Subject: Crop-spraying quadcopter for contract sprayers

We sell to contractors who spray rice terraces, orchards and wet fields where a tractor cannot go. We want an electric spraying quadcopter that carries 20 litres, and we expect to sell 4,000 a year.

It should fly mapped rows by itself, day or night, and hold its height over the crop. We need at least 6 litres a minute in total, a metered dose, and a droplet size that can be changed in flight without changing the dose. One battery must give 5 minutes in the air from a full-tank take-off. Two people lift it, so keep it under 33 kg with battery and empty tank. It starts from farm tracks: at most 2.5 m wide over the turning rotors, and 600 mm high to go under our pick-ups' load covers. Taken apart for shipping, no piece may be longer than 1,200 mm.

One person changes tank and battery at the field's edge, gloved, without tools, in under a minute. If the machine bounces or rolls over, neither may come out: allow twice the weight of each, with the tank full. People will also pick the whole machine up by whatever handle they find.

It works in pesticide mist and is hosed down every evening. Our mixing stations fill through a 40 mm nozzle, and our dealers' chargers are for 13-cell, 48 V lithium packs.

We would like it to cost no more than about 5,000 dollars to build, with one battery. The maker has turning and milling, presses, laser cutting, bending, welding, plastics moulding and an electronics line. Foundries, forges, extruders, rubber and composites firms, blow and rotational moulders and platers are all within a day's drive.

The designer's answer:

**What 50 kg asks of four rotors**

I budget 27.3 kg without liquid: airframe 19.3, tank 1.5, battery 6.5. Adding up the pieces gives nearer 30 kg, so I size for 50 kg at take-off, or 123 N a rotor. A 990 mm propeller sweeps 0.77 m2, and its ideal hover power is 123 x √(123 / (2 x 1.225 x 0.77)) = 990 W. At 70% efficiency that is 1.4 kW, or 6.4 N m at an estimated 2,100 rpm.

Larger propellers would fit inside 2.5 m and save power, but they lengthen every arm. At 990 mm the tips of neighbouring rotors still pass 186 mm apart.

The other load cases are twice the weight of tank and battery upward, the aircraft snatched up by the tank's handle, and a landing on one foot with the whole 490 N.

**Where the liquid and the battery go**

The liquid is 40% of the take-off weight and leaves in flight, so the tank stands in the middle of the rotors. Its sump drops between two side beams, and the battery stands behind it. Laying the battery over the tank would add at least its 95 mm thickness to a height of 539 mm. That breaks the 600 mm limit, and the battery would have to come off before each filling.

With the middle taken, all four arms root in a frame ahead of the sump. The rear arms are therefore longer: 864 mm from rotor to root, against 630 mm in front. Two 3 mm plates of 6061-T6, 54 mm apart, hold the roots. They are laser-cut, since their many holes then need no press tool.

**Arms that come off**

Folding arms would pack faster, but each hinge would carry the arm's full bending moment without play. Packing happens only for shipping, so each arm plugs into a socket. A slider clamps it there, and two dowels lead shear and twist into the plates.

At peak torque a rotor lifts 123 x 11.5 / 6.4 = 221 N. A rear tube, 40 x 36 mm, sees 221 x 690 / 2,160 = 71 MPa where it leaves its sleeve. The 8 mm antenna-lead holes are worse: 56 MPa nominal, about 170 MPa with a threefold concentration. The tube supplier must confirm that strength. Carbon tubes weigh 1.09 kg for all four arms; aluminium ones of the same section would weigh 1.9 kg.

The price aim settles the sockets. We need 16,000 a year, so they are sawn from an extrusion, then bored and slotted, and not milled from solid bar.

**Lift motors and propellers**

An outrunner drives each propeller directly; a gearbox would add wear and oil seals in the mist. The motor is rated at 6.5 N m against 6.4 needed, and peaks at 11.5. Hover at full load is thus close to the rating, while peak lift is 1.8 times the weight. So small a reserve rests on estimates: a full-load run must show the winding's temperature, and a longer stator may be needed. Two 6001 bearings carry the shaft, and the upper one takes the lift against a shoulder. Base and bell are die-cast, then turned at their seats.

The blades are handed, hinged and moulded in PA6-GF30 round an aluminium bush. At 3,000 rpm each pulls 2.95 kN, or 2,950 / (18 x 10) = 16 MPa on the bush, and 20 MPa in the eye beside it before notches. Fatigue of the nylon, wet and warm, must be worked out and spin-tested; the eye may have to grow. Carbon filling would be stiffer; glass serves the price.

**Dose and droplets set apart**

A pressure nozzle ties droplet size to flow. I use a spinning disc under each rotor, where speed sets the droplets and the pump sets the dose. Throwing 1.8 l/min off a 58 mm disc at 16,000 rpm takes 0.03 kg/s x 1,676 rad/s x 0.029² = 0.042 N m, and the motor gives 0.05.

One diaphragm pump would need valves and a flow meter. Four peristaltic pumps meter by counted turns, 2.5 ml each, and their pinched tubes shut the flow at rest. At 720 rpm each gives 1.8 l/min. Their gear motors are rated at 0.2 N m and 750 rpm; the torque that the tubes need must be measured.

**A tank and a battery that lift out and stay in**

The tank is rotationally moulded HDPE, 3 mm thick, which keeps the wall even round handle and sump. Its filler opening is 50 mm, for the 40 mm nozzle. A dry-break valve drops into a floating manifold.

Straps would be two more things to thread with gloves. Instead, a flat stainless bolt on each side slides 9 mm into a notch in the sump, and a ball detent holds it. No spring shuts it, so an inductive switch in the belly plate looks down into the bolt's outer slot and blocks take-off unless the bolt is in. Drawn back 4 mm, with 5 mm still in the notch, the bolt covers half the switch; the point at which it trips must be tested. So must the switch with the bolt drawn back 8 mm, only 1 mm in the notch, where the detent's 2.6 mm hole passes under it. A broken lead blocks take-off too. A full tank at twice its weight pulls 21.8 x 9.81 x 2 = 428 N, or 214 N a bolt. Lifting the aircraft by the tank's handle is worse: 28 kg at 2 g, hanging aslant, is about 300 N a bolt. Over a 14 mm lever that bends the 14 x 4 mm section to 300 x 14 / 37.3 = 113 MPa, against 215 MPa.

The battery slides down two rails onto a floating socket, and the bought plug's latch hooks under two catches. Twice its 6.8 kg is 133 N, or 5.5 MPa on them.

**Legs**

The legs are 22 x 1.8 mm aluminium tube, bent soft and then aged. A landing on one front foot acts up to 107 mm from the leg's upper bend: 490 x 107 / 534 = 98 MPa, against 240. The tube thus yields at 2.4 times the weight, and the landing shock is still to be measured. A landing on one rear foot puts about 150 N m of bending, besides some twist, on the joint between beam and frame, or about 2.3 kN on each of its four M4 screws. Screws and beam must be worked out with the shock added, and a drop test must confirm them. Carbon skids join front and rear legs. The brackets are glass-filled nylon, with metal spacers under the front screws so that the clamped joint does not creep. The rear brackets' screws still clamp nylon and need spacers too.

**Current, signals and keeping water out**

Thirteen cells give 48 V and 18 Ah. Hover takes 4 x 1.4 kW / 48 V, about 120 A before losses. The power board lies in a foam-sealed compartment, and the speed controllers plug in from below, their fins in the open air. Each arm brings three phase wires, disc and lamp leads and a spray hose; the wires enter through a split grommet. Satellite receiver, radars, terrain sensor, radio and searchlight are bought sealed.

**Assembly and service**

Beams, sockets and compartment go on the belly plate, and the deck closes the frame. Pumps and legs follow, then the finished arms, tail, avionics and hood, battery, tank and, last, propellers. To remove an arm, lift out the tank, take off hood, saddle and hatch, free the arm's plug and grommet, pull the hose off its pump and draw out the slider. A rear arm also has a collar to loosen and antenna leads to unscrew.

**Check against the brief**

The model that follows still lacks the rear brackets' spacers asked for above and the stronger battery links asked for below; I will not release it before they are settled.

- 20 litres: not shown yet, about 20.4 to the brim by estimate; the first tank must confirm so thin a margin, or the mould must be enlarged.
- 6 l/min: 7.2 by the pumps' displacement, if their motors have the torque; flow, metering and droplet range are to be tested.
- 2.5 m wide: met, 2.19 m. 600 mm high: met, 539 mm over the level sensor.
- 33 kg: about 30 kg by estimate, over my own budget; to be weighed.
- 5 minutes: 18 Ah / 120 A is 9 minutes, or about 6 after losses and a reserve; to be tested.
- 1,200 mm: met; a rear arm without its propeller is about 950 mm and the body about 860 mm.
- Change in a minute: no tools needed; time to be tested.
- Twice the weight: the tank's bolts hold by calculation; its notches are to be tested. The plug's screw ears and the battery lid are the weakest links, estimated to yield near 2.7 g; to be tested.
- Lifting by any handle: missed. By the tank's handle, the bolts hold by calculation; to be tested. By the battery's grip, with the tank out, the other 21 kg pull 210 N on links that yield near 180 N. The plug's ears and the lid must be made stronger, and everything from plug to socket tested at 2 x 210 = 420 N, but grip and lid at 2 x (210 + 67) = 554 N, since they bear the battery too; this may add weight to the battery. The pull acts about 40 mm behind the lid, so ears and lid must also be worked out for 420 x 0.04 = 17 N m. Lifted by two opposite arms at 2 g, each bears 30 x 9.81 = 294 N, more than the 221 N above; tubes and roots must be worked out for that.
- 40 mm nozzle: met, through a 50 mm opening. 13-cell chargers: met in cell count and voltage; their leads must get the battery plug's counterpart.
- Automatic flight, chemicals and hosing: to be tested.
- Cost: not costed; the parts must be priced against the 5,000 dollars before release. Sawn extrusions, the rotomoulded tank, glass-filled blades and lathe-cut cap threads serve it.

Some weak spots remain, and the first two need a safeguard. A quadcopter cannot fly on three rotors, so the crew must stay 50 m back from its routes and keep others back, or 60 m on ground up to 10 m lower. When a rotor fails, the flight controller stops the other three within 0.3 s. At peak lift, 3 x 221 N on an empty 30 kg, they push at up to 22 m/s² for that time and, by estimate, for the equal of 0.5 s more as they run down; both times must be tested. A push slanting up at about 50° carries furthest. From 7 m/s, the set limit, it makes 7 + 22 x 0.8 x cos 50° = 18.3 m/s onward and (22 x sin 50° - 9.81) x 0.8 = 5.6 m/s upward, within the first 10 m. From 6 m over the ground, the other limit, the aircraft is by then 8.3 m up and comes down in (5.6 + √(5.6² + 2 x 9.81 x 8.3)) / 9.81 = 2.0 s, or 47 m in all. To ground 10 m lower it takes 2.6 s, or 58 m in all; still lower ground needs more, by the same sum. The flight controller keeps as far from mapped paths and houses, but for the track it starts from, which the crew must close; that leaves field edges unsprayed, and narrow fields beside a path altogether. This stays open: the buyer must be asked whether contractors can work so, and if not, the aircraft needs six or more rotors. The tank bolts do not shut by themselves, and the tank must come out before the battery. The switch at each bolt blocks take-off until both are shut. Arms take time to remove, and the disc motors have only a sixth of their torque to spare.

design.py (build123d, millimetres) builds the pieces and their assembly, and ends with product, the parts list, where each made piece names the folder of its shop programs. Its other words: bodies: what moves as one, the first standing still; joins: how the copies of a body hold; joints: a tree, each at 0 in the pose drawn; stops: copies that meet at the end of a range; followers: pushed along until they touch; springs: their two ends; cables: drawn only; order: each copy with the way it comes from, and how far; show: about six seconds of the product at work; carries: the load of its use; yearly: how many are made in a year; spec: the ratings, loads, sizes and flows of such a product; drives: what moves each axis; tools: tool points with their payload; balances: it walks, flies, swims or balances. Part 1 of 5:

FILE: design.py
"""Crop-spraying quadcopter, 20 litres: four direct-drive rotors, four peristaltic pumps, four spinning discs.
+x is the aircraft's right and +y its nose. Pod sizes are measured from where arm and rotor axis cross, +x outboard."""

import math
from functools import cache

from build123d import *


# Outlines are anticlockwise corners (x, y, radius); round pieces are half sections (radius, z).
WALL, THICK_WALL, DRAFT = 2, 2.5, 1
CLEAR = {2: 2.4, 2.5: 2.9, 3: 3.4, 4: 4.5}  # clearance holes by thread
PITCH = {2: 0.4, 2.5: 0.45, 3: 0.5, 4: 0.7, 5: 0.5, 6: 1}
PILOT, BOSS_D, WELL_D = 2.3, 6, 6.6  # for 2.9 mm thread-forming screws
SEAL_T, SEAL_GAP = 1.5, 1.2  # flat rubber seals, free and fitted
GROMMET_SQUEEZE = 0.55  # a sealing grommet is so much larger than its hole, a side
COVER_T, FOAM_T, FOAM_GAP, TUB_FOAM = 4, 3, 2, (5, 3.4)  # moulded covers and the compartment close on foam, free and fitted
BOARD_T = 1.6
SPACER, SPACER_FLANGE = (6, 4.2, 3), (12, 1)  # flanged spacer for M4: outside, bore, length
FLOAT_HOLE, FLOAT_T = 9, 2.8  # a flange under such spacers floats 1.5 each way

# Skeleton
MOTOR_X, MOTOR_Y, ARM_Z = 600, 588, 270
FRONT_SWEEP, REAR_SWEEP = 35, -55
ARM_D, ARM_WALL, ARM_SEAT, ARM_TIP, ARM_SHORT = 40, 2, 40.1, 3, 10
FRONT_ARM, REAR_ARM = 630, 864  # rotor axis to the sleeve's inner end
BLADE_ANGLES = (15, 131, 67, 119)

# Arm roots
SLEEVE_D, SLEEVE_BORE, SOCKET_BORE, FRONT_SLEEVE, REAR_SLEEVE = 46, 40.2, 46.1, 98, 174
ROOT_PIN_AT, ROOT_PIN, ROOT_PIN_SEAT = 5, (6, 10), 6.05  # two dowels in each socket stop the sleeve, carry its twist and lead its shear into the plates
ARM_PIN, ARM_PIN_HOLE, SLEEVE_PIN_AT, MOUNT_PIN_AT = (4, 8), 4.05, 22, -22  # a dowel at each end of the tube sets the rotor upright and locks it there
SOCKET_W, SOCKET_L, SOCKET_D, SOCKET_FOOT = 64, 74, 52, (12, 9)
SOCKET_SCREWS = [(x, y) for x in (10, 64) for y in (-26, 26)]
KEY_AT, KEY_W, KEY_L, KEY_FLAT, KEY_HEAD = 37, 8, 32, 21, (14, 0.5, 2.5)  # lock slider and its flat on the sleeve
STOPPER_SCREWS, STOPPER_W, STOPPER_FOOT = [(0, -26), (0, 26)], 32, (0.1, 5.1)  # two M4 draw its feet down, and the slider clamps the sleeve with 4 kN
STOPPER_HALF = [(16.5, KEY_HEAD[2]), (16.5, STOPPER_FOOT[0]), (32, STOPPER_FOOT[0]), (32, STOPPER_FOOT[1], 1), (21.8, STOPPER_FOOT[1]), (20, 7.5, 1)]
COLLAR_AT, COLLAR_D, COLLAR_FEET, COLLAR_PINCH, COLLAR_EARS = 122, 56, 23, 32.5, 14
COLLAR_L, COLLAR_SLIT = 34, 2

# Lift motor
MOUNT_TOP, MOUNT_PLATE, MOUNT_W, MOUNT_FOOT_W, MOUNT_RING = 26, 4, 69, 40, 3
MOUNT_FROM, MOUNT_TO, MOUNT_EAR = -36, 22, (1, 7)
CLAMP_SCREWS = [(x, y) for x in (-30, -3) for y in (-28, 28)]
MOTOR_SCREWS = [(x, y) for x in (-16, 16) for y in (-28, 28)]
ACCESS_D = 7.5
BEARING_BORE, BEARING_D, BEARING_W, BEARING_Z = 12, 28, 8, (33, 69)  # 6001-2RS
WAVE_WASHER = (27.6, 23, 0.3, 1.4)  # outside, bore, sheet, height as fitted; 3.4 high when free
STEM_D, STEM_TOP, BASE_PAD, BEARING_SEAT, BEARING_COVER_D = 36, 80, 6, 28.02, 28.12
BEARING_COVER_LAND = MOUNT_TOP + 3  # it grips up to here, and leads in above
STATOR_D, STATOR_Z, STACK, SLOTS, POLES, MAGNET = 80, 42, 30, 24, 28, (2.5, 7.4)
YOKE_D, YOKE_BORE, YOKE_Z = 90, 86, (40, 80)
PHASE_HOLE_X, PHASE_HOLE_D = 29.5, 13
SHAFT_SEAT, SPIGOT_D, PROP_Z = 14, 16, 93
BASE_DISH = [(37.3, 26), (37.5, 28, 0.8), (50, 28), (49.8, 33.5), (47.5, 33.5), (47, 31, 0.8), (39, 31), (38, 32), (21, 32), (20, 33), (19.6, STATOR_Z)]
BASE_STEM = [(STEM_D / 2, STATOR_Z), (STEM_D / 2, STEM_TOP - 0.6), (STEM_D / 2 - 0.6, STEM_TOP), (12, STEM_TOP)]
BASE_BORE = [(12, 77), (BEARING_SEAT / 2, 77), (BEARING_SEAT / 2, 26.6), (BEARING_SEAT / 2 + 0.6, 26)]
SHAFT_PROFILE = [(0, 29.5), (5.5, 29.5), (6, 30), (6, 31.9), (5.75, 31.9), (5.75, 33), (6, 33), (6, 77), (6.71, 77), (7.02, 78),
                 (7.02, PROP_Z), (7.98, PROP_Z), (7.98, 96.5), (7.48, 97), (0, 97)]  # groove for DIN 471 12 x 1
BELL_DECK, VANE_TOP, VANE, BELL_BOSS = 85.5, 90, [(21, -1.4), (38.5, -1.4, 1), (38.5, 1.4, 1), (21, 1.4)], 7  # eight vanes carry the cover, and fan the air out under it
BELL_CROWN = [(46.4, 80), (46.3, 81.5), (39, BELL_DECK), (22.4, BELL_DECK), (22, PROP_Z), (SHAFT_SEAT / 2, PROP_Z)]  # its rim shuts the gap round the yoke
BELL_HOLLOW = [(SHAFT_SEAT / 2, 82), (10.5, 82), (11, 85.5), (12, 86.5), (18.6, 86.5), (19.6, 82), (37.5, 82), (40, 80), (40.5, 74)]
BELL_SPIGOT = [(42.54, 74), (43.04, 74.5), (43.04, 80)]
BELL_WINDOW, COVER_SCREW_R = [(28, -4.6, 2), (39.6, -7, 2), (39.6, 7, 2), (28, 4.6, 2)], 30  # air: in under the skirt, past the winding, out by windows and vents
COVER_OUTSIDE = [(49.2, 36.5), (48.5, 83.5), (41.5, 92), (22.6, 92)]
COVER_INSIDE = [(22.6, VANE_TOP), (40.6, VANE_TOP), (46.7, 82.7), (47.4, 36.5)]
VENTS, VENT = 28, [(41.6, -4.2), (46.3, -0.6), (46.3, 4.2), (41.6, 0.6)]

# Propeller
PROP_D, PIVOT_R, PIVOT_D, ROOT_D, ROOT_T, SHIM_T, ROOT_HEEL = 990, 36, 8, 36, 10, 0.5, 17.9
HUB_T, STRAP_T, POST_D, POST_H = 6, 4, 8, 12
SPRING_SEAT, SPRING_T, SPRING_FREE = 0.4, 0.4, 0.9  # a disc spring, set to 0.6, presses each blade between its washers with 140 N
HUB = [(-48, -11, 10), (0, -19, 30), (48, -11, 10), (48, 11, 10), (0, 19, 30), (-48, 11, 10)]
PROP_SCREWS = [(x, y) for x in (-14, 14) for y in (-8, 8)]
BLADE_LAND, BLADE_CAMBER, BLADE_FOLD = 0.9, 0.04, [-103, 104]
BUSH_D = 18  # moulded into the eye; 2.95 kN at 3,000 rpm is 16 MPa on it and 20 MPa beside it
ROOT_GROOVE = [(12, 5.1), (12.2, 2.5, 1), (14.8, 2.5, 1), (15, 5.1)]  # evens the eye's walls from both faces
BLADE = [(5, 15, -15, 0, 6), (20, 17, -18.5, 2, 6), (36, 20, -27, 11, 6), (62, 25, -43, 20, 5.8), (90, 30, -56, 21, 5.2), (150, 31, -53, 18, 4.7),
         (230, 28, -44, 14, 4.4), (312, 23, -33, 11, 4), (398, 17, -26, 9, 3.4), (438, 14, -25, 8, 3),
         (PROP_D / 2 - PIVOT_R, 6, -26, 8, 2)]  # from the pivot: leading edge, trailing edge, pitch angle, thickness

# Pod: rows of height, half width over the eight flats, corner radius
POD_UPPER = [(0, 60, 6), (15, 59.6, 6), (28, 52, 46)]
POD_LOWER = [(0, 60, 6), (15, 59.6, 6), (24, 53, 22), (46, 39, 36)]
POD_NECK = [(-80, 25, 25), (-68, 26, 25.5), (-45, 38, 27.5)]  # along the arm, half width, height
POD_SCREWS = [(x, s * y) for x, y in ((-26, 43), (38, 30)) for s in (-1, 1)]
POD_MOUTH, POD_SLOTS = 76, [(x, y) for x in (-12, -6, 0, 6, 12) for y in (-40, 40)]
LAMP_W, LAMP_H, LAMP_BACK, LAMP_FLANGE, LAMP_DEEP, LAMP_BOARD = 42, 24, 55.5, 2, 6, (36, 18)
LAMP_LEAD, LAMP_PROPS = (13, 4), [(x, y) for x in (-15, 15) for y in (-54.1, 54.1)]
BUMPER_FACETS = [((85, 0, 0), (1, 0, 0)), ((85, 24, 0), (1, 0.7, 0)), ((46, 62, 0), (0.6, 1, 0)), ((24, 63, 0), (0.05, 1, 0)),
                 ((85, 0, 8), (0.75, 0, 1)), ((68, 48, 7), (0.6, 0.5, 1)), ((24, 63, 13), (0.06, 0.9, 1)), ((28, 0, 22), (0.03, 0, 1))]
BUMPER_FROM, BUMPER_WALL, BUMPER_RIB, TONGUE_T, TONGUE_W, TONGUE_X = 24, 3, 27, 3, 72, (33, 84)
BUMPER_BAND = (42, 7, 1.2)  # recess in its nose: width, height, depth

# Atomiser
DAMPER_D, DAMPER_H, DAMPER_STUD, DAMPER_THREAD = 8, 8, 5, 4
ATOMISER_SCREWS = [(x, y) for x in (-16, 16) for y in (-15.5, 15.5)]
ATOMISER_HEAD = [(-24, -23, 9), (22, -23, 8), (35, -8, 7), (35, 8, 7), (22, 23, 8), (-24, 23, 9)]
ATOMISER_TOP, ATOMISER_CHIN, ATOMISER_END, ATOMISER_D = -36.5, -56, -103, 34
HOSE_D, HOSE_X, FEED_Z, FEED_D = 8, 27, -109, 3.1
SPINNER_D, SPINNER_L, SPINNER_SHAFT, SPINNER_FLAT, SPINNER_SCREW = 28, 38, 4, 1.5, 9.5  # disc motor
FEED_CAP = [(5, -105.5), (15.6, -105.5), (15.9, -115), (18.4, -115), (18.6, -106), (18.5, -100), (17.15, -100), (17.1, -103), (5, -103)]
WEEP_AT, WEEP_D = (-14.2, 0), 2  # drains the housing
NIPPLE_D, NIPPLE_BORE, NIPPLE_L = 5.6, 3.4, 9
DISC_D, DISC_Z, DISC_VANES, DISC_HUB = 58, -122, 24, (-121, -109)
DISC_COLLAR = [(12.2, DISC_Z), (14.2, DISC_Z), (13.8, FEED_Z + 2.4), (12.5, FEED_Z + 2.4)]  # takes the jet and keeps it from the shaft

# Antenna posts on the rear arms
ANTENNA_AT, ANTENNA_GRIP, POST_GAP = 545, 34, 0.3  # each half stops short of the middle, so that the screws squeeze the arm
POST_OUTSIDE = [(11.5, -52), (12.5, -42), (15, -36), (15, 32), (18, 36), (18, 58), (16, 64)]
POST_INSIDE = [(9, -52), (9, -42.2), (10.6, -42), (10.6, -38), (9, -37.8), (9, -36), (12.5, -33), (12.5, 33), (15.5, 37), (15.5, 55), (13.5, 58), (13.5, 64)]
POST_SCREWS = [(22.5, 46), (19.5, -30)]
GNSS_D, GNSS_FOOT, GNSS_TOP, WHIP_D, WHIP_TOP, WHIP_END = 27, 36.5, 100, 18, -34, -106

# Centre frame
PLATE_T, BELLY_Z, DECK_Z = 3, 240, 297  # undersides
FRAME_GAP, DECK_TOP = DECK_Z - BELLY_Z - PLATE_T, DECK_Z + PLATE_T
DECK_HALF = [(98, 17, 4), (98, -8, 3), (123, -8, 5), (123, 39, 4), (176, 77, 6), (160, 112, 20), (160, 222, 10), (167, 240, 5), (124, 300, 10), (118, 362, 20), (62, 446, 10)]
BELLY_HALF = [(98, 17, 4), (98, -8, 3), (159, -15, 8), (214, 22, 8), (160, 112, 20), (160, 190, 20), (184, 210, 8), (200, 286, 10), (178, 322, 14), (122, 328, 10), (118, 362, 20), (62, 446, 10)]
CHANNEL_W, SIDE_X, SIDE_Y, SIDE_L, NOSE_Y, NOSE_L, CHANNEL_SCREW = 16, 157, 176, 92, 444, 116, 22
BLOCK_X, BLOCK_Y, BLOCK_W, BLOCK_L, BLOCK_PITCH, BLOCK_RISE = 111, 14, 16, 36, (5, 12), 11  # blocks that carry the beams
TAIL_X, TAIL_Y, TAIL_R, TAIL_GAP, TANK_Z = 100, -224, 12, 42, 310  # inside of the beams; the tank's seat
TAIL_SIDE = [(34, 244, 2), (34, 296, 2), (-10, 296, 2), (-10, TANK_Z, 3), (-113, TANK_Z, 3), (-117, 348, 5), (-200, 333, 0)]  # (y, z) over the top
TAIL_KEEL = [(-200, 226, 0), (-30, 204, 12), (-14, 244, 2)]
TIE, TIE_TOP, TIE_SCREWS = (28, 114), 312, [(x, z) for x in (-50, 50) for z in (291, 302)]
TAIL_BAR, TAIL_BAR_Z = (160, 6, 12), 235
TAIL_SCREWS = [(x, z) for x in (-52, 52) for z in (TAIL_BAR_Z, 326)]
GUIDE, GUIDE_AT, GUIDE_SCREWS = (86, 26, 8.7), (-67, 295), [(-28, 0), (28, 0)]  # they hold the sump off the main leads
GUIDE_TONGUE = (37.6, 17, 4.8)  # holds the tank fore and aft within 0.7: width, height, rise
RAIL_SCREWS, RAIL_W, RAIL_X, RAIL_Z = (256, 307), 30, 84, (232, 335)
EYE_X, EYE_Z, EYE_PITCH, SIDE_EYE, SIDE_RADAR = 72, 300, 32, 34, -12

# Electrics bay
TUB = (120, 230, 187)  # width, length, middle
HATCH, HATCH_MOUTH, HATCH_Y = (146, 176), (108, 140), 154
HATCH_SCREWS = [(x, HATCH_Y + y) for x in (-66, 66) for y in (-72, 0, 72)]
HARNESS_Y, HARNESS_Z, HARNESS_HOLE, LEAD_HOLE, PUMP_LEAD_HOLE = (211, 140), 274, 30, 24, 14  # each hole passes its plug or lug
LEAD_X, LEAD_Y, LEAD_Z, PUMP_LEAD, PUMP_LEAD_WAY = 30, 116, 269, (0, 107), 18
PUMP_SOCKET, TAIL_LEAD, RISERS = (0, 160), (17, 96), (9, 192)  # sockets on the power board, all under the hatch
TERMINAL, TERMINAL_PINS = (13, 10), [(2.54 * u, 2.54 * v, 1.6) for u in range(-2, 3) for v in range(-2, 3)]  # soldered M6 terminal
LUG_PALM, LUG_BARREL = (12, 2), (7.5, 13, 24)  # width and thickness; diameter, from, to
ARM_SOCKET_X, ARM_SOCKET, ARM_PLUG = 20, (38, 16, 12), (38, 18, 25)  # length, width, top
ESCS = [(30, 254), (-30, 254), (-30, 172), (30, 172)]
ESC, ESC_NECK, ESC_FLANGE, ESC_SEAL, ESC_SOCKET_H = (58, 80), (30, 26), 5.5, (46, 44), 8
ESC_SCREWS = [(x, y) for x in (-25, 25) for y in (-36, 36)]
PHASE_PINS = (-10, 0, 10)
ESC_PINS = [(-10, 8, 4.2), (10, 8, 4.2), *((x, -8, 4.2) for x in PHASE_PINS), (-1.5, 8, 1.2), (1.5, 8, 1.2)]  # x, y, hole: supply, phases, throttle
ARM_PINS = [*((18.5, 2.5 * k, 1.1) for k in range(-2, 3)), *((x, 0, 4.2) for x in PHASE_PINS)]
POWER_BOARD, POWER_BOARD_Y, POWER_BOARD_Z, POWER_BOARD_T = (106, 210), 193, 253, 2.4
POWER_SCREWS = [(x, y) for x in (-48, 48) for y in (96, 200, 290)]
BAY_HALF, BAY_H = [(54, 246, 8), (110, 312, 12), (110, 352, 12), (80, 394, 12)], 30
RISER_Y, RISER_D, RISER_PITCH, SENSOR_HOLE = 259, 16, 6, (0, 322)
HAND_HOLE, HAND_HOLE_D = (102, 172), 44  # for the feeders, and to guide plugs and hoses from the arms
PILOT_BOX, PILOT_Y, PILOT_SCREWS = (64, 40, 24), 292, [(x, y) for x in (-37, 37) for y in (-14, 14)]  # flight controller
MODULE, MODULE_AT, MODULE_SCREWS, MODULE_LUG = (40, 46, 18), (68, 338), [(0, -28), (0, 28)], 3
HUB_BOARD, HUB_BOARD_Y, HUB_SCREWS, POTTING_H = (82, 50), 360, [(x, y) for x in (-37, 37) for y in (-21, 21)], 10.5
HUB_SOCKETS = {"Terrain sensor": (-27, -17, 4), "Front radar": (-16, -17, 4), "riser": (-2, -17, 8), "Flight controller": (14, -17, 8), "Searchlight": (28, -17, 4),
               "RTK module": (-26, 17, 4), "left radar": (-13, 17, 4), "Backup supply": (0, 17, 4), "right radar": (13, 17, 4), "Radio module": (26, 17, 4),
               "left switch": (-20, 0, 4), "right switch": (20, 0, 4)}  # x, y, pins
AERIAL, AERIAL_AT, AERIAL_SCREWS, BACKUP, BACKUP_SCREWS = (18, 10, 20), (52, 416), [(-14, 0), (14, 0)], (36, 24, 14), [(-23, 0), (23, 0)]
RADAR, RADAR_Y, TERRAIN_AT, LIGHT_AT, SENSOR, SENSOR_SCREW = (112, 42, 62), 386, (-48, 332), (48, 332), (44, 40, 26), 14

# Hood: rows of y, half width of the crown, its height, half width at the shoulder, its height, height of the chin
HOOD = [(239.5, 74, 411, 162, 352, 170), (300, 78, 396, 161, 337, 176), (360, 84, 371, 158, 318, 184), (398, 86, 353, 152, 306, 196),
        (445, 72, 327, 116, 294, 226), (488, 46, 297, 74, 283, 262)]
HOOD_EDGE = [(240.1, 352, 0), (239.4, 404, 0), (230, 404, 0), (230, 150, 0), (480, 150, 0), (480, 233, 0), (340, 254, 14), (330, 328, 14)]  # (y, z) of rim, underside and arch
HOOD_PEGS, HOOD_SCREWS, PEG_D, PEG_HOLE = [(-36, 278), (36, 278)], [(-45, 398), (45, 398)], 5, 10
SADDLE_FACETS = [((0, 100, 300), (0, -0.85, 1)), ((0, 0, 392), (0, 0, 1)), ((157, 0, 300), (1, 0, 0.05)), ((154, 0, 356), (1.1, 0, 1)), ((0, 240, 350), (0, 1, 0.01))]
SADDLE_ARCH = [(134, 290, 0), (260, 290, 0), (260, 354, 0), (196, 346, 25)]
SADDLE_TAB, SADDLE_SCREWS = 236.7, [(s * x, 126) for x in (82, 146) for s in (-1, 1)]

# Tank: facets as a point and the outward direction, for the right half
TANK_WALL, TANK_R, SUMP_Z = 3, 11, 50
TANK_SHARED = [((169, 92, 0), (1, -0.07, 0)), ((159, 0, 431), (0.65, 0, 1)), ((0, 0, 481), (0, 0, 1))]
TANK_FRONT = [((169, 94, 0), (1, 0.56, 0)), ((0, 228, 0), (0, 1, 0)), ((0, 152, 481), (0, 0.7, 1)), ((0, 110, TANK_Z), (0, 0.85, -1)),
              ((0, 0, TANK_Z), (0, 0, -1)), ((0, -112, 0), (0, -1, 0)), ((156, -86, 0), (0.45, -1, 0))]
TANK_REAR = [((155, -106, 0), (1, -0.62, 0)), ((0, -183, 0), (0, -1, 0)), ((0, 0, 398), (0, 0, -1)), ((0, -30, 0), (0, 1, 0))]
TANK_CREST = [((0, 0, 499), (0, 0, 1)), ((48, 0, 499), (1.3, 0, 1)), ((0, -18, 499), (0, 1.2, 1)), ((0, -181.5, 0), (0, -1, 0)), ((0, 0, 440), (0, 0, -1))]
TANK_SUMP = [((90.5, 0, 0), (1, 0, 0)), ((0, 15, 0), (0, 1, 0)), ((0, -111, 0), (0, -1, 0)), ((0, 0, SUMP_Z), (0, 0, -1)), ((0, 15, 80), (0, 1, -1)), ((0, 0, 350), (0, 0, 1))]
HANDLE, HANDLE_SECTION = [(184, 432), (112, 516), (12, 515), (-28, 464)], (32, 22)
FILLER, GAUGE, DRAIN = (-141, 60), (-54, 42), (-62, 42)  # necks: y, diameter
NECK_TOP, DRAIN_END, NECK_HOLE, FILLER_HOLE = 527, 29, 25, 50
NECK_PITCH, NECK_TURNS, NECK_RIDGE, RIDGE_START, NECK_GRIP, CAP_PLAY = 6, 2, 2.5, 15.2, 18, 0.5  # coarse canister threads that overlap by 2
THREAD_FLANK, RIDGE_CREST, GROOVE_FLOOR, CAP_RELIEF = 25, 1.6, 2.2, (0.3, 9.3)  # the caps' threads are cut after moulding, and run out into the seal's recess
FILLER_CAP, GAUGE_CAP, DRAIN_CAP = (98, 27), (62, 27), (53, NECK_GRIP + SEAL_GAP)  # diameter, depth of the skirt
VALVE_Y, VALVE_D, VALVE_HOLE, MANIFOLD_FLOOR, MANIFOLD_SCREW, NIPPLE_PITCH = 38, 26, 20, 276, 25, 5.5
TANK_PAD, STRAINER_L, VALVE_TAIL, TAIL_D, TANK_HOSE_D = (92, 56), 38, 18, 10, 14
SUMP_GROOVE = (38, 5, 30, 306)  # down each side, for the guide's tongue: width, depth, flank angle, upper end
STUD, SIDE_STUD, TETHER_STUD_Z = (8, 4), (56, 348), 482  # diameter and height; (y, z) on each side; on the back

# Tank lock: on each side a bolt slides under the belly plate into a notch in the sump's front corner
BOLT_Y, BOLT_W, BOLT_T, BOLT_NOSE, BOLT_END, BOLT_TRAVEL = -5, 14, 4, 81.5, 184, 12
BOLT_TAB, BOLT_BEND, BOLT_CORNER = 22, 5, 3  # the thumb tab's height and inside radius; corners of the blank
BOLT_SPACER_L, BOLT_SLOT, BOLT_SCREWS = 4.3, SPACER[0] + 0.3, [(123, BOLT_Y), (161, BOLT_Y)]  # it rides on two flanged spacers, which stop it both ways
BOLT_Z = BELLY_Z - BOLT_SPACER_L  # underside
DETENT_X, DETENT_SEAT = 142, 2.6  # the ball drops into one hole when the bolt is shut, and into another when it is open
PLUNGER_D, PLUNGER_L, PLUNGER_BALL, PLUNGER_STROKE, PLUNGER_SLOT = 6, 14, 3.5, 1, (1, 1.2)  # ball plunger M6 x 14
SWITCH, SWITCH_X = (5, 25), 150  # inductive switch M5 x 0.5: it looks into the bolt's outer slot when the bolt is shut, and at steel when it is drawn back
NOTCH_FLOOR, NOTCH_BACK, NOTCH_H, NOTCH_PLAY, NOTCH_DRAFT, NOTCH_LIP = 79.5, -17, 11, 1.4, 2, 1.5  # x, y, height, gap under the bolt at the mouth, draft, radius of its edges

# Pumps
PUMP_X, PUMP_Y, PUMP_Z = (28, -28, -84, 84), 90, 160
PUMP_BOX, PUMP_RIM, PUMP_FLANGE = (230, 58), 230, 9
PUMP_HANGERS = [(s * x, y) for x, y in ((56, -33.5), (70, 33.5)) for s in (-1, 1, 0)]
PUMP_LID_SCREWS = [(x, y) for x in (-104, -24, 104) for y in (-33.5, 33.5)] + [(-119.5, 0), (119.5, 0), (24, 33.5)]
PUMP_BOARD, PUMP_BOARD_SCREWS = (212, 46), [(-100, -17), (-100, 17), (100, -17), (100, 17), (0, -17)]
GEARMOTOR_D, GEARMOTOR_L, GEARMOTOR_SHAFT, GEARMOTOR_FLAT, GEARMOTOR_SCREW, GEARMOTOR_PILOT = 32, 44, 6, 2.5, 11, 14
RACE_D, CASSETTE_H, CASSETTE_BACK, CASSETTE_EAR, CASSETTE_DOWEL = 44, 28, 31, 21, (5.6, 1.2)
RACE_MOUTH, HOLDER_RIB = (6.5, 25), (18, -6)  # cone that leads the tube in: depth, angle; rib that traps the holder: width, top
ROLLER_D, ROLLER_L, ROLLER_ORBIT, ROLLER_BORE, ROLLER_PIN, ROLLER_PIN_L = 12, 14.4, 13.5, 5.1, 5, 20  # the rollers squeeze both walls of the tube by a fifth
SPIDER_D, SPIDER_T = 42, 3.5  # the two spiders are cheeks that keep the tube, 13.3 wide when flat, on the rollers
TUBE_D, TUBE_BORE, TUBE_Z, TUBE_R, TUBE_END, BARB_L = 9.6, 6.4, -14, 17.2, 25.5, 7  # 2.5 ml a turn: 1.8 l/min at 720 rpm

# Battery and its socket
BATTERY_Y, BATTERY_W, BATTERY_T, BATTERY_CHAMFER, BATTERY_Z = -165.5, 180, 95, 14, (84, 100, 335, 376)
CASE_WALL, CASE_PORTS = 2.2, [(x, y) for x in (-77, 77) for y in (-37, 37)]
CELLS, CELL_PAD, GRIP_SCREW, GRIP_Y = (140, 89, 230), (134, 214, 1), 56, 18
PLUG_Y, PLUG, PLUG_PINS, PLUG_SCREW, PLUG_Z = -242, (54, 20), 14, (35, 41), (330, 352)
PLUG_NOSE, PLUG_LEAD_IN, PLUG_SIGNALS = (46, 15, 14), 2, [(x, y) for x in (-2.5, 2.5) for y in (-2.5, 2.5)]  # data pair, return and interlock
# The plug's rocker latch, as (y, z) from the root of the plug's nose
LATCH_W, LATCH_PIVOT, LATCH_PIN, LATCH_HUB, LATCH_SWING, LATCH_FACE = 36, (-7.5, 15), 3, 8, 5.5, -10.2
LATCH_PAD = [(LATCH_FACE, 20.8), (10, 41)]  # underside of the thumb pad, at 45 degrees
LATCH = [(-11.9, -9.7), (-10.8, -9.7), (LATCH_FACE, -8.7), *LATCH_PAD, (8, 43), (-13, 22), (-13, 3)]
LATCH_SPRING, LATCH_SPRING_AT = (0.7, 6, 14, 10), (2, 33)  # wire, outside, free and fitted length; its seat under the pad
CATCH, CATCH_X, CATCH_W, CATCH_PLAY = [(-11.7, -5.5), (-10, -5.5), (-10, -0.5), (-11.7, -4.5)], 8, 8, 0.5  # two, each 1.5 deep in a window of the latch
GUARD, GUARD_T, GUARD_H = [(28, -215.8, 0), (77.2, -215.8, 12), (89, -204, 0)], 1.6, 30  # its back, between main lead and battery
GUARD_SCREWS = [(52, -11), (52, 11)]
TAIL_BOX, TAIL_BOX_Z, TAIL_BOX_DEEP, TAIL_LAMP_Y = (126, 78), 281, 64, -270
TAIL_LENS = (116, 26, 15)

# Landing gear, right side: the tubes' corner points from the bracket's mouth on
LEG_D, LEG_WALL, LEG_SEAT, LEG_BORE, SKID_X, SKID_Z = 22, 1.8, 38, 22.2, 236, 14
FRONT_LEG, FRONT_BEND = [(188, 289, 180), (212, 311, 124), (SKID_X, 252, SKID_Z), (SKID_X, 186, SKID_Z)], 44
REAR_LEG, REAR_BEND = [(149, -284, 201), (SKID_X, -392, SKID_Z), (SKID_X, -250, SKID_Z)], 44
SKID_D, SKID_Y, SKID_BOLT_Y, PAD_Y, PAD_L, PAD_BORE, SHOE_END = 18, (-305, 223), -259, -314, 44, 21, 22
BRACKET_WALL, BRACKET_D = 3, 29
FRONT_FAIRING = (130, [(20, -20, 14), (20, 20, 14), (-75, 32, 8), (-75, -32, 8)])  # section across the leg, and how far up it lies
REAR_FAIRING = (175, [(23, -19, 14), (23, 20, 14), (-104, 54, 8), (-72, -32, 8)])
FRONT_FLANGE, FRONT_FLANGE_BOLT = [(197, 284, 12), (179, 303, 12), (110, 295, 8), (97, 202, 8), (184, 212, 8)], (173, 223)
REAR_FLANGE, REAR_FLANGE_X = [(-128, 246, 4), (-128, 324, 0), (-240, 324, 0), (-240, 226, 0)], 65  # (y, z)

# Standard fasteners: head diameter, height and key; nuts across flats, hexagon and whole height
SCREW_HEADS = {"ISO4762": {2: (3.8, 2, 1.5), 2.5: (4.5, 2.5, 2), 3: (5.5, 3, 2.5), 4: (7, 4, 3)}, "ISO7380": {3: (5.7, 1.65, 2), 4: (7.6, 2.2, 2.5), 6: (10.5, 3.3, 4)},
               "TAPPING": {2.2: (4.2, 1.8, 1.4), 2.9: (5.5, 2.4, 1.8), 4.2: (8, 3.5, 2.6)}}
LOCK_NUTS = {3: (5.5, 2.4, 4), 4: (7, 3.2, 5)}


# Sketches and forms that many pieces share

CUT, BASED = Mode.SUBTRACT, (Align.CENTER, Align.CENTER, Align.MIN)


def lean(depth, draft=DRAFT):
    return abs(depth) * math.tan(math.radians(draft))


def oblong(w, h, r=0, x=0, y=0):
    return [(x - w / 2, y - h / 2, r), (x + w / 2, y - h / 2, r), (x + w / 2, y + h / 2, r), (x - w / 2, y + h / 2, r)]


def both_sides(half):
    return [*half, *((-x, *rest) for x, *rest in reversed(half))]


def shifted(spots, *by):
    return [(x + u, y + v) for u, v in by for x, y in spots]


def pair(spot):
    return [spot, (-spot[0], spot[1])]


def around(radius, count, start=0):
    return [(radius * math.cos(a), radius * math.sin(a)) for a in (math.radians(start + 360 * k / count) for k in range(count))]


def outline(corners, at=Plane.XY, inset=0):
    """A sketch of lines and corner arcs, moved inward by inset."""
    points, path = [Vector(c[0], c[1]) for c in corners], []
    for k, corner in enumerate(corners):
        a, b = (points[k] - points[k - 1]).normalized(), (points[(k + 1) % len(points)] - points[k]).normalized()
        turn = math.atan2(a.cross(b).Z, a.dot(b))
        tip = points[k] + Vector(-a.Y - b.Y, a.X + b.X) * (inset / (1 + a.dot(b)))
        if len(corner) > 2 and corner[2]:
            r = max(corner[2] - inset * math.copysign(1, turn), 0.4)
            run = r * math.tan(abs(turn) / 2)
            path.append([tip - a * run, tip + (b - a).normalized() * (r / math.cos(turn / 2) - r), tip + b * run])
        else:
            path.append([tip])
    edges = []
    for here, following in zip(path, path[1:] + path[:1]):
        edges += [Edge.make_three_point_arc(*here)] if len(here) > 1 else []
        edges.append(Edge.make_line(here[-1], following[0]))
    return at * Face(Wire(edges))


def level(z):
    return Plane.XY.offset(z)


def half_section(profile):
    return outline(profile, Plane.XZ)


def ruled(faces):
    return Solid.make_loft([f.outer_wire() for f in faces], ruled=True)


def drafted(corners, z0, z1, inset=0, edge=0, draft=DRAFT, at=Plane.XY):
    """An extrusion that narrows from z0 to z1, where its edge is bevelled."""
    back = math.copysign(edge, z1 - z0)
    rows = [(z0, inset), (z1 - back, inset + lean(z1 - back - z0, draft))] + [(z1, inset + lean(z1 - z0, draft) + edge)] * bool(edge)
    return ruled([outline(corners, at.offset(z), by) for z, by in rows])


def hollow(corners, z0, z1, wall, edge=0, at=Plane.XY):
    """The room in a drafted cup that is open at z0."""
    way = math.copysign(1, z1 - z0)
    return drafted(corners, z0 - way, z1 - way * wall, wall - lean(1), max(edge - 0.6 * wall, 0), at=at)


def pegs(spots, d, root, tip, draft=0.6, at=Plane.XY):
    """Drafted bosses, or the pins that core them: d across at the tip."""
    way = at.z_dir * math.copysign(1, tip - root)
    return [Solid.make_cone(d / 2 + lean(tip - root, draft), d / 2, abs(tip - root), Plane(at.from_local_coords((x, y, root)), z_dir=way)) for x, y in spots]


def rods(spots, d, z0, z1, at=Plane.XY):
    return [Solid.make_cylinder(d / 2, abs(z1 - z0), Plane(at.from_local_coords((x, y, min(z0, z1))), z_dir=at.z_dir)) for x, y in spots]


def holes(spots, d, z0, z1, at=Plane.XY):
    add(rods(spots, d, z0, z1, at), mode=CUT)


def tapped(spots, d, mouth, end, at=Plane.XY):
    """Blind threads, drilled four pitches deeper."""
    holes(spots, d, mouth, end, at)
    holes(spots, d - PITCH[d], mouth, end + math.copysign(4 * PITCH[d], end - mouth), at)


def slab(corners, z0, z1, at=Plane.XY, inset=0):
    return Solid.extrude(outline(corners, at.offset(z0), inset), at.z_dir * (z1 - z0))


def flatted(d, flat, z0, z1):
    """A round with one flat, for a shaft or its hole."""
    return rods(CENTRE, d, z0, z1)[0] - slab(oblong(d, d, 0, flat + d / 2), z0, z1)


def faceted(groups, radius, wall=0, mirrors=((1, 1, 1), (-1, 1, 1))):
    """A body of convex blocks, each bounded by its facets and their mirror images, with the edges rounded; with wall, the room inside it."""
    blocks = []
    for facets in groups:
        block = Solid.make_box(1400, 1400, 1400, Plane((-700, -700, -700)))
        images = {tuple(v * m for v, m in zip(way, flip)): tuple(v * m for v, m in zip(point, flip)) for point, way in facets for flip in mirrors}
        for way, point in images.items():
            block = block.split(Plane(Vector(point) - Vector(way).normalized() * radius, z_dir=way), Keep.BOTTOM)
        blocks.append(block)
    return (Part() + blocks).solid().offset_3d([], radius - wall, kind=Kind.ARC)


def evenly(rows, count):
    """Rows at even steps, on curves that pass through the given rows and never overshoot them."""
    rates = [[(v - u) / (b[0] - a[0]) for u, v in zip(a, b)] for a, b in zip(rows, rows[1:])]
    slopes = [rates[0], *([2 * p * q / (p + q) if p * q > 0 else 0 for p, q in zip(a, b)] for a, b in zip(rates, rates[1:])), rates[-1]]
    out = []
    for i in range(count):
        x = rows[0][0] + (rows[-1][0] - rows[0][0]) * i / (count - 1)
        k = max(n for n in range(len(rates)) if rows[n][0] <= x)
        h = rows[k + 1][0] - rows[k][0]
        t = (x - rows[k][0]) / h
        out.append([(1 + 2 * t) * (1 - t) ** 2 * a + t * (1 - t) ** 2 * h * p + t * t * (3 - 2 * t) * b + t * t * (t - 1) * h * q
                    for a, b, p, q in zip(rows[k], rows[k + 1], slopes[k], slopes[k + 1])])
    return out


def mirrored(piece, about=Plane.YZ):
    with BuildPart() as other:
        mirror(piece, about)
    return other.part


def ring(outside, bore, z0, z1, at=Plane.XY):
    with BuildPart() as part:
        with BuildSketch(at.offset(z0)):
            Circle(outside / 2)
            Circle(bore / 2, mode=CUT)
        extrude(amount=z1 - z0)
    return part.part


def dowel(d, length):
    with BuildPart() as pin:
        Cylinder(d / 2, length, align=BASED)
        chamfer(pin.edges(), d / 10)
    return pin.part


def o_ring(bore, cord):
    with BuildPart() as seal:
        Torus((bore + cord) / 2, cord / 2)
    return seal.part


CENTRE = [(0, 0)]
ALONG_X = Plane.YZ  # sketch (y, z), offset x
REARWARD = Plane.XZ  # sketch (x, z), offset -y


# Propeller

def blade_line(row, side):
    """Points across the blade: its back (side 1), its face (-1) or the camber line between them (0)."""
    x, lead, trail, pitch, thick = row
    points = []
    for u in (0, 0.05, 0.15, 0.3, 0.5, 0.7, 0.87, 1):
        y = lead + (trail - lead) * u
        swell = (2.95 * u ** 0.6 * (1 - u) ** 1.05) ** (1 - 0.85 * math.exp(-(x / 50) ** 2))  # fuller toward the root
        camber = BLADE_CAMBER * (lead - trail) * 4 * u * (1 - u) * min(pitch / 8, 1)
        points.append(Vector(x, y, y * math.tan(math.radians(pitch)) + camber + side * (BLADE_LAND + (thick - BLADE_LAND) * swell) / 2))
    return points


def blade_curve(points):
    return Edge.make_spline(points, parameters=[(p.Y - points[0].Y) / (points[-1].Y - points[0].Y) for p in points])


def blade_section(row):
    back, face = blade_line(row, 1), blade_line(row, -1)
    return Face(Wire([blade_curve(back), Edge.make_line(back[-1], face[-1]), blade_curve(face[::-1]), Edge.make_line(face[0], back[0])]))


@cache
def make_blade_ccw():
    with BuildPart() as blade:
        loft([blade_section(row) for row in evenly(BLADE, 36)])
        revolve(half_section([(0, -ROOT_T / 2), (ROOT_D / 2 - 0.2, -ROOT_T / 2), (ROOT_D / 2, 0), (ROOT_D / 2 - 0.2, ROOT_T / 2), (0, ROOT_T / 2)]))
        for groove in (half_section(ROOT_GROOVE), half_section(ROOT_GROOVE).mirror(Plane.XY)):
            revolve(groove, mode=CUT)
        split(bisect_by=ALONG_X.offset(-ROOT_HEEL))  # flat for the gate
        Hole(BUSH_D / 2)
    return blade.part


def make_blade_cw():
    return mirrored(make_blade_ccw(), Plane.XZ)


def make_blade_bush():
    return ring(BUSH_D, PIVOT_D + 0.2, -ROOT_T / 2, ROOT_T / 2)


PIVOTS = [(-PIVOT_R, 0), (PIVOT_R, 0)]


def make_propeller_hub():
    with BuildPart() as hub:
        extrude(outline(HUB), HUB_T)
        Hole(SPIGOT_D / 2)
        with Locations(*PROP_SCREWS):
            Hole(CLEAR[4] / 2)
        with Locations(*PIVOTS):
            Hole(6 / 2)  # M6
    return hub.part


def make_propeller_strap():
    with BuildPart() as strap:
        extrude(outline(HUB), STRAP_T)
        Hole(12 / 2)
        with Locations(*PROP_SCREWS):
            Hole(CLEAR[4] / 2)
        with Locations(*PIVOTS):
            Hole(PIVOT_D / 2)
    return strap.part


def make_propeller_post():
    return ring(POST_D, 4.2, 0, POST_H)


def make_blade_washer():
    return ring(24, 8.2, 0, SHIM_T)


def make_spring_seat():
    return ring(20, 8.2, 0, SPRING_SEAT)


SPRING_Z = 2 * SHIM_T + ROOT_T + SPRING_SEAT


def make_disc_spring():
    high = POST_H - SPRING_Z
    with BuildPart() as spring:
        revolve(half_section([(8, 0), (8, SPRING_T), (4.1, high), (4.1, high - SPRING_T)]))
    return spring.part


def make_blade_bolt():
    shoulder = POST_H + STRAP_T
    with BuildPart() as bolt:
        Cylinder(13 / 2, 4, align=BASED)
        chamfer(bolt.edges().group_by(Axis.Z)[-1], 1)
        add(rods(CENTRE, PIVOT_D - 0.04, 0, -shoulder) + rods(CENTRE, 6, -shoulder, -shoulder - HUB_T))
        add(slab(around(2.3, 6), 1.5, 4), mode=CUT)
    return bolt.part


# Lift motor

def make_motor_base():
    with BuildPart() as base:
        revolve(half_section(BASE_DISH + BASE_STEM + BASE_BORE))
        with Locations(*MOTOR_SCREWS):
            Hole(4 / 2)  # M4
        with Locations((PHASE_HOLE_X, 0)):
            Hole(PHASE_HOLE_D / 2)
    return base.part


def make_motor_shaft():
    with BuildPart() as shaft:
        revolve(half_section(SHAFT_PROFILE))
    return shaft.part


COVER_SCREWS = around(COVER_SCREW_R, 4, 45)


def bell_windows():
    return [Rot(0, 0, 90 * k + aside) * drafted(BELL_WINDOW, BELL_DECK + 0.5, 79.5, draft=2) for k in range(4) for aside in (-15, 15)]


def bell_vanes():
    return [Rot(0, 0, 45 * k) * drafted(VANE, BELL_DECK, VANE_TOP, draft=2) for k in range(8)] + pegs(COVER_SCREWS, BELL_BOSS, BELL_DECK, VANE_TOP, 2)


def make_motor_bell():
    with BuildPart() as bell:
        revolve(half_section(BELL_CROWN + BELL_HOLLOW + BELL_SPIGOT))
        add(bell_vanes())
        add(bell_windows(), mode=CUT)
        holes(PROP_SCREWS, 4, 80, PROP_Z)  # the propeller face: four M4 on a 32 mm circle
        holes(COVER_SCREWS, 3, 80, PROP_Z)
    return bell.part


def make_motor_yoke():
    return ring(YOKE_D, YOKE_BORE, *YOKE_Z)


def cover_vents():
    return [Rot(0, 0, 360 * k / VENTS) * drafted(VENT, 93, 81, draft=2) for k in range(VENTS)]


def make_motor_cover():
    with BuildPart() as cover:
        revolve(half_section(COVER_OUTSIDE + COVER_INSIDE))
        add(cover_vents(), mode=CUT)
        holes(COVER_SCREWS, CLEAR[3], 88, PROP_Z)
    return cover.part


def make_bearing_spacer():
    """Between the inner rings, so that the shaft is pressed in against them and not through the balls."""
    return ring(BEARING_BORE + 4, BEARING_BORE + 0.1, BEARING_Z[0] + BEARING_W, BEARING_Z[1])


def make_wave_washer():
    outside, bore, sheet, high = WAVE_WASHER
    heights = [(high - sheet) / 2 * (1 + math.cos(math.radians(30 * k))) for k in range(36)]
    rims = [Edge.make_spline([(x, y, z) for (x, y), z in zip(around(d / 2, 36), heights)], periodic=True) for d in (bore, outside)]
    with BuildPart() as washer:
        extrude(Face.make_surface_from_curves(*rims), sheet, dir=(0, 0, 1))
    return washer.part


WAVE_SEAT = BEARING_Z[0] - WAVE_WASHER[3]


def make_bearing_cover():
    """Pushed in flush, it keeps the wave washer in the motor until the mount shuts both in."""
    rim, land = BEARING_COVER_D / 2, BEARING_COVER_LAND
    with BuildPart() as cover:
        revolve(half_section([(0, MOUNT_TOP), (rim, MOUNT_TOP), (rim, land), (rim - 0.25, WAVE_SEAT), (11.5, WAVE_SEAT), (11.35, MOUNT_TOP + WALL), (0, MOUNT_TOP + WALL)]))
    return cover.part


def make_stator_core():
    with BuildPart() as core:
        with BuildSketch(level(STATOR_Z)):
            Circle(STATOR_D / 2)
            Circle(STATOR_D / 2 - 1.5, mode=CUT)
            with PolarLocations(STATOR_D / 2, SLOTS, 180 / SLOTS):
                Rectangle(5, 2, mode=CUT)
            Circle(27)
            with PolarLocations(32.5, SLOTS):
                Rectangle(13, 3.2)
            with PolarLocations(22.5, 12):
                Circle(2.5, mode=CUT)
            Circle(STEM_D / 2 + 0.02, mode=CUT)
        extrude(amount=STACK)
    return core.part


def make_stator_winding():
    with BuildPart() as coil:
        extrude(outline([(28, -3.3), (37.8, -4.5), (37.8, 4.5), (28, 3.3)], level(STATOR_Z - 3)), STACK + 6)
        add(slab(oblong(14, 3.2, 0, 33), STATOR_Z, STATOR_Z + STACK), mode=CUT)
    with BuildPart() as winding:
        add(ring(66, 52, STATOR_Z - 5, STATOR_Z - 2.5))
        with PolarLocations(0, SLOTS):
            add(coil.part)
    return winding.part


def make_magnet_ring():
    back = YOKE_BORE / 2 - 0.03
    with BuildPart() as magnets:
        with BuildSketch(level(STATOR_Z)):
            Circle(back)
            Circle(back - 0.5, mode=CUT)
            with PolarLocations(back - MAGNET[0] / 2 - 0.1, POLES):
                Rectangle(MAGNET[0] - 0.3, MAGNET[1])
        extrude(amount=STACK)
    return magnets.part


def make_bearing_inner():
    return ring(17.1, BEARING_BORE, 0, BEARING_W)


def make_bearing_outer():
    with BuildPart() as race:
        Cylinder(BEARING_D / 2, BEARING_W, align=BASED)
        chamfer(race.edges(), 0.3)
        Hole(17.7 / 2)
    return race.part


def make_circlip():
    with BuildPart() as clip:
        with BuildSketch():
            with Locations((-0.4, 0)):
                Circle(7.2)
            with Locations((7.2, 0)):
                RectangleRounded(3.6, 8, 1)
            Circle(11.5 / 2, mode=CUT)
            with Locations((7, 0)):
                Rectangle(6, 1.2, mode=CUT)
            with Locations((7.3, 2.2), (7.3, -2.2)):
                Circle(0.85, mode=CUT)
        extrude(amount=1)
    return clip.part


# Arms and their roots

def mount_section(table):
    """Half a tube clamp with a table of that width, across the arm."""
    low, high = MOUNT_EAR
    with BuildSketch() as section:
        Circle(ARM_D / 2 + MOUNT_RING)
        add(outline(oblong(MOUNT_W, high - low, 0.8, 0, (low + high) / 2)))
        add(outline(oblong(table, MOUNT_PLATE, 0.8, 0, MOUNT_TOP - MOUNT_PLATE / 2)))
        add(outline(oblong(20, 6, 0, 0, ARM_D / 2 + 1)))
        Circle(ARM_SEAT / 2, mode=CUT)
        add(outline(oblong(80, 40, 0, 0, low - 20)), mode=CUT)
    return section.face()


def make_motor_mount():
    with BuildPart() as mount:
        extrude(ALONG_X.offset(MOUNT_FROM) * mount_section(MOUNT_W), MOUNT_TO - MOUNT_FROM, dir=(1, 0, 0))
        holes(CLAMP_SCREWS, 4, 0, 10)  # M4
        holes(MOTOR_SCREWS, CLEAR[4], 10, MOUNT_TOP)
        holes(MOTOR_SCREWS, ACCESS_D, 0, 10)
        holes([(MOUNT_PIN_AT, 0)], ARM_PIN[0], 0, MOUNT_TOP)  # reamed P7
    return mount.part


def make_mount_clamp():
    with BuildPart() as clamp:
        extrude(ALONG_X.offset(MOUNT_FROM) * mount_section(MOUNT_FOOT_W), MOUNT_TO - MOUNT_FROM, dir=(1, 0, 0))
        holes(CLAMP_SCREWS, CLEAR[4], 0, 10)
        holes(MOTOR_SCREWS, ACCESS_D, 0, 10)
        holes(ATOMISER_SCREWS, 3, MOUNT_TOP - MOUNT_PLATE, MOUNT_TOP)  # M3
    return clamp.part


def arm_tube(length):
    with BuildPart() as arm:
        add(ring(ARM_D, ARM_D - 2 * ARM_WALL, ARM_SHORT - length, ARM_TIP, ALONG_X))
        holes([(MOUNT_PIN_AT, 0)], ARM_PIN_HOLE, 0, ARM_D)
        holes([(SLEEVE_PIN_AT - length, 0)], ARM_PIN_HOLE, 0, ARM_D, REARWARD)
    return arm.part


def make_front_arm():
    return arm_tube(FRONT_ARM)


def make_rear_arm():
    with BuildPart() as arm:
        add(arm_tube(REAR_ARM))
        holes([(-ANTENNA_AT, 0)], 8, -ARM_D, ARM_D)  # antenna feeders
    return arm.part

def root_sleeve(length):
    with BuildPart() as sleeve:
        add(ring(SLEEVE_D, ARM_D - 2 * ARM_WALL, 0, length, ALONG_X))
        holes(CENTRE, SLEEVE_BORE, ARM_SHORT, length, ALONG_X)  # the tube stops on the shoulder
        holes([(SLEEVE_PIN_AT, 0)], ARM_PIN[0], 0, SLEEVE_D, REARWARD)  # reamed P7
        add(slab(oblong(ROOT_PIN[0] + 0.1, 2 * SLEEVE_D), 0, ROOT_PIN_AT + ROOT_PIN[0] / 2, ALONG_X), mode=CUT)
        add(slab(oblong(KEY_W + 0.2, SLEEVE_D, 0, KEY_AT), KEY_FLAT, SLEEVE_D), mode=CUT)
    return sleeve.part


def make_front_sleeve():
    return root_sleeve(FRONT_SLEEVE)


def make_rear_sleeve():
    return root_sleeve(REAR_SLEEVE)


def socket_section(bore):
    wide, high = SOCKET_FOOT
    with BuildSketch() as section:
        Circle(SOCKET_D / 2)
        with GridLocations(SOCKET_W - wide, FRAME_GAP - high, 2, 2):
            RectangleRounded(wide, high, 1)
        RectangleRounded(14, FRAME_GAP, 0.8)
        for slant in (41, -41):
            Rectangle(66, 6, rotation=slant)
        Circle(bore / 2, mode=CUT)
    return section.face()


STOPPER_SPOTS = shifted(STOPPER_SCREWS, (KEY_AT, 0))


def make_arm_socket():
    with BuildPart() as socket:
        extrude(ALONG_X * socket_section(SOCKET_BORE), SOCKET_L, dir=(1, 0, 0))
        add(pegs(CENTRE, SOCKET_BORE, SOCKET_L, SOCKET_L - 0.8, 45, ALONG_X), mode=CUT)
        add(slab(oblong(KEY_W + 0.2, 38, 3, KEY_AT), KEY_FLAT, FRAME_GAP), mode=CUT)
        holes(SOCKET_SCREWS + STOPPER_SPOTS, 4, 14, FRAME_GAP)  # M4
        holes(SOCKET_SCREWS, 4, -14, -FRAME_GAP)
        holes([(ROOT_PIN_AT, 0)], ROOT_PIN[0], -FRAME_GAP, FRAME_GAP)  # reamed P7
    return socket.part


def make_root_pin():
    return dowel(*ROOT_PIN)


def make_arm_pin():
    return dowel(*ARM_PIN)


def slider_section():
    stem, (head, low, high), foot = KEY_W / 2, KEY_HEAD, ARM_Z + KEY_FLAT - DECK_TOP
    return outline(both_sides([(stem, foot, 0.5), (stem, low, 0), (head / 2, low, 0.5), (head / 2, high, 0.5)]))


def make_lock_slider():
    with BuildPart() as slider:
        extrude(ALONG_X * slider_section(), KEY_L / 2, both=True)
    return slider.part


def make_slider_stopper():
    with BuildPart() as stopper:
        extrude(outline(both_sides(STOPPER_HALF), ALONG_X), STOPPER_W / 2, both=True)
        with Locations(*STOPPER_SCREWS):
            Hole(CLEAR[4] / 2)
    return stopper.part


def collar_section():
    with BuildSketch() as section:
        Circle(COLLAR_D / 2)
        add(outline(oblong(COLLAR_D, 4, 0, 0, -2 - FRAME_GAP / 2)), mode=CUT)
        add(outline(oblong(COLLAR_D + 1, 16, 1, 0, 8 - FRAME_GAP / 2)))
        add(outline(oblong(COLLAR_EARS, 14, 1, 0, COLLAR_PINCH - 2)))
        Circle(SOCKET_BORE / 2, mode=CUT)
    return section.face()


COLLAR_SCREWS = [(0, -COLLAR_FEET), (0, COLLAR_FEET)]


def make_arm_collar():
    with BuildPart() as collar:
        extrude(ALONG_X * collar_section(), COLLAR_L / 2, both=True)
        add(slab(oblong(COLLAR_L, COLLAR_SLIT), 0, COLLAR_D), mode=CUT)
        tapped(COLLAR_SCREWS, 4, -FRAME_GAP / 2, 8.5 - FRAME_GAP / 2)
        holes([(0, COLLAR_PINCH)], CLEAR[4], 0, COLLAR_EARS, REARWARD)
        holes([(0, COLLAR_PINCH)], 4, 0, -COLLAR_EARS, REARWARD)
    return collar.part


# Pod: both shells are drawn standing on their parting face

def pod_form(rows, wall=0):
    """Half a pod with its neck; with wall, the room inside."""
    low, tilt = -bool(wall), (1, 0, -lean(1))
    heights = [low, *(z - 0.3 * wall for z, _, _ in rows[1:-1]), rows[-1][0] - wall]
    insets = [wall] * (len(rows) - 1) + [0.6 * wall]
    with BuildPart() as form:
        loft([outline([(x, y, r) for x, y in around(half / math.cos(math.pi / 8), 8, 22.5)], level(z), by)
              for (_, half, r), z, by in zip(rows, heights, insets)], ruled=True)
        loft([outline(both_sides([(w - wall, low), (w - wall - 0.3, 0.45 * (h - wall)), (0.45 * (w - wall), h - wall)]), Plane((x + wall, 0, 0), (0, 1, 0), tilt))
              for x, w, h in POD_NECK], ruled=True)
    return form.part


def pod_notches():
    """For the arm, the two lamps and the bumper's tongue."""
    return [*rods(CENTRE, ARM_SEAT, POD_NECK[0][0] - 2, POD_NECK[0][0] + 6, ALONG_X), drafted(oblong(LAMP_W + 0.6, 130), -1, LAMP_H / 2 + 0.1),
            slab(oblong(30, TONGUE_W + 1, 0, 55), -1, TONGUE_T / 2)]


def pod_posts(rows, d):
    clip, top = pod_form(rows, WALL / 2), rows[-1][0]
    posts = [pegs([(x, y)], d, top, TONGUE_T / 2 * (x > 0))[0] for x, y in POD_SCREWS] + pegs(LAMP_PROPS, 2.4, top, 7)
    return [post & clip for post in posts]


def make_pod_upper():
    with BuildPart() as shell:
        add(pod_form(POD_UPPER))
        add(pod_form(POD_UPPER, WALL), mode=CUT)
        add(pod_notches(), mode=CUT)
        add(pod_posts(POD_UPPER, BOSS_D - 0.5))
        add(pegs(POD_SCREWS, PILOT - 0.2, 0, 14), mode=CUT)
        holes(CENTRE, POD_MOUTH, MOUNT_TOP - 1, MOUNT_TOP + 3)
    return shell.part


def pod_wells():
    top = POD_LOWER[-1][0] + 1
    return pegs(POD_SCREWS, WELL_D, top, 3.5) + [drafted(oblong(2.6, 7, 1, x, y), top, top - 12) for x, y in POD_SLOTS]


def make_pod_lower():
    with BuildPart() as shell:
        add(pod_form(POD_LOWER))
        add(pod_form(POD_LOWER, WALL), mode=CUT)
        add(pod_notches(), mode=CUT)
        add(pod_posts(POD_LOWER, WELL_D + 3))
        add(pod_wells(), mode=CUT)
        holes(POD_SCREWS, CLEAR[3], 0, 4)
        add(slab(ATOMISER_HEAD, POD_LOWER[-1][0] - 3, POD_LOWER[-1][0], inset=-1), mode=CUT)
    return shell.part


@cache
def bumper_form(wall=0):
    return faceted([BUMPER_FACETS + [((0, 0, 0), (-1, 0, 0))]], 4, wall, [(1, y, z) for y in (1, -1) for z in (1, -1)])


def bumper_seat():
    """The pod's band and shoulders, which the bumper's rim follows."""
    rows = [(-z, half, r) for z, half, r in POD_LOWER[:0:-1]] + POD_UPPER
    return ruled([outline([(x, y, r) for x, y in around(half / math.cos(math.pi / 8), 8, 22.5)], level(z)) for z, half, r in rows])


def bumper_moulding():
    nose = BUMPER_FACETS[0][0][0]
    with BuildPart() as bumper:
        add(bumper_form())
        add([drafted(oblong(3.6, 80, 0, y), BUMPER_FROM + 20, 90, draft=0.6, at=ALONG_X) & bumper_form(-1.2) for y in (-BUMPER_RIB, BUMPER_RIB)])
        add(drafted(oblong(*BUMPER_BAND[:2], 1.5), nose, nose - BUMPER_BAND[2], draft=10, at=ALONG_X), mode=CUT)
        add(bumper_form(BUMPER_WALL), mode=CUT)
        split(bisect_by=ALONG_X.offset(BUMPER_FROM))
        add(bumper_seat(), mode=CUT)
        add(drafted(oblong(TONGUE_W + 0.8, TONGUE_T + 0.8), TONGUE_X[1], TONGUE_X[0], draft=0.55, at=ALONG_X) & bumper_form(BUMPER_WALL / 2))
    return bumper.part


def make_pod_bumper():
    with BuildPart() as bumper:
        add(bumper_moulding())
        holes(POD_SCREWS[2:], CLEAR[3], -TONGUE_T, TONGUE_T)
    return bumper.part


def lens_room():
    return drafted(oblong(LAMP_BOARD[0] + 0.2, LAMP_BOARD[1] + 0.2, 1), -1, LAMP_DEEP - WALL)


def make_lamp_lens():
    with BuildPart() as lens:
        extrude(outline(oblong(LAMP_W + 2.6, LAMP_H + 3, 2)), LAMP_FLANGE)
        add(drafted(oblong(LAMP_W, LAMP_H, 2), LAMP_FLANGE, LAMP_DEEP, edge=0.8))
        add(lens_room(), mode=CUT)
    return lens.part


def bare_board(size, screws=(), d=3.2, thick=BOARD_T):
    with BuildPart() as board:
        with BuildSketch():
            RectangleRounded(*size, 2)
        extrude(amount=thick)
        if screws:
            with Locations(*screws):
                Hole(d / 2)
    return board.part


def make_lamp_board():
    return bare_board(LAMP_BOARD)


# Atomiser

SPINNER_LEAD = (25.5, 8.5)
SPINNER_SCREWS = [(0, -SPINNER_SCREW), (0, SPINNER_SCREW)]


def make_damper():
    with BuildPart() as damper:
        Cylinder(DAMPER_D / 2, DAMPER_H, align=BASED)
        add(rods(CENTRE, 3, -DAMPER_STUD, 0))
        holes(CENTRE, 3, DAMPER_H - DAMPER_THREAD, DAMPER_H)
    return damper.part


def make_atomiser_lid():
    with BuildPart() as lid:
        add(drafted(ATOMISER_HEAD, ATOMISER_TOP, ATOMISER_TOP + THICK_WALL))
        add(slab(ATOMISER_HEAD, ATOMISER_TOP - 1.5, ATOMISER_TOP, inset=WALL + 0.15))
        add(slab(ATOMISER_HEAD, ATOMISER_TOP - 1.5, ATOMISER_TOP, inset=WALL + 1.35), mode=CUT)
        for spots, d in ((ATOMISER_SCREWS, CLEAR[3]), ([(HOSE_X, 0)], HOSE_D + 0.4), ([SPINNER_LEAD], 4.2)):
            holes(spots, d, ATOMISER_TOP - 2, ATOMISER_TOP + 3)
    return lid.part


def atomiser_form(wall=0):
    r = ATOMISER_D / 2 - wall
    with BuildPart() as form:
        add(hollow(ATOMISER_HEAD, ATOMISER_TOP, ATOMISER_CHIN, wall, 2.5) if wall else drafted(ATOMISER_HEAD, ATOMISER_TOP, ATOMISER_CHIN, edge=2.5))
        revolve(half_section([(0, ATOMISER_CHIN + 4), (r + 3, ATOMISER_CHIN + 4), (r + 0.5, ATOMISER_CHIN - 8), (r, ATOMISER_END - wall), (0, ATOMISER_END - wall)]))
    return form.part
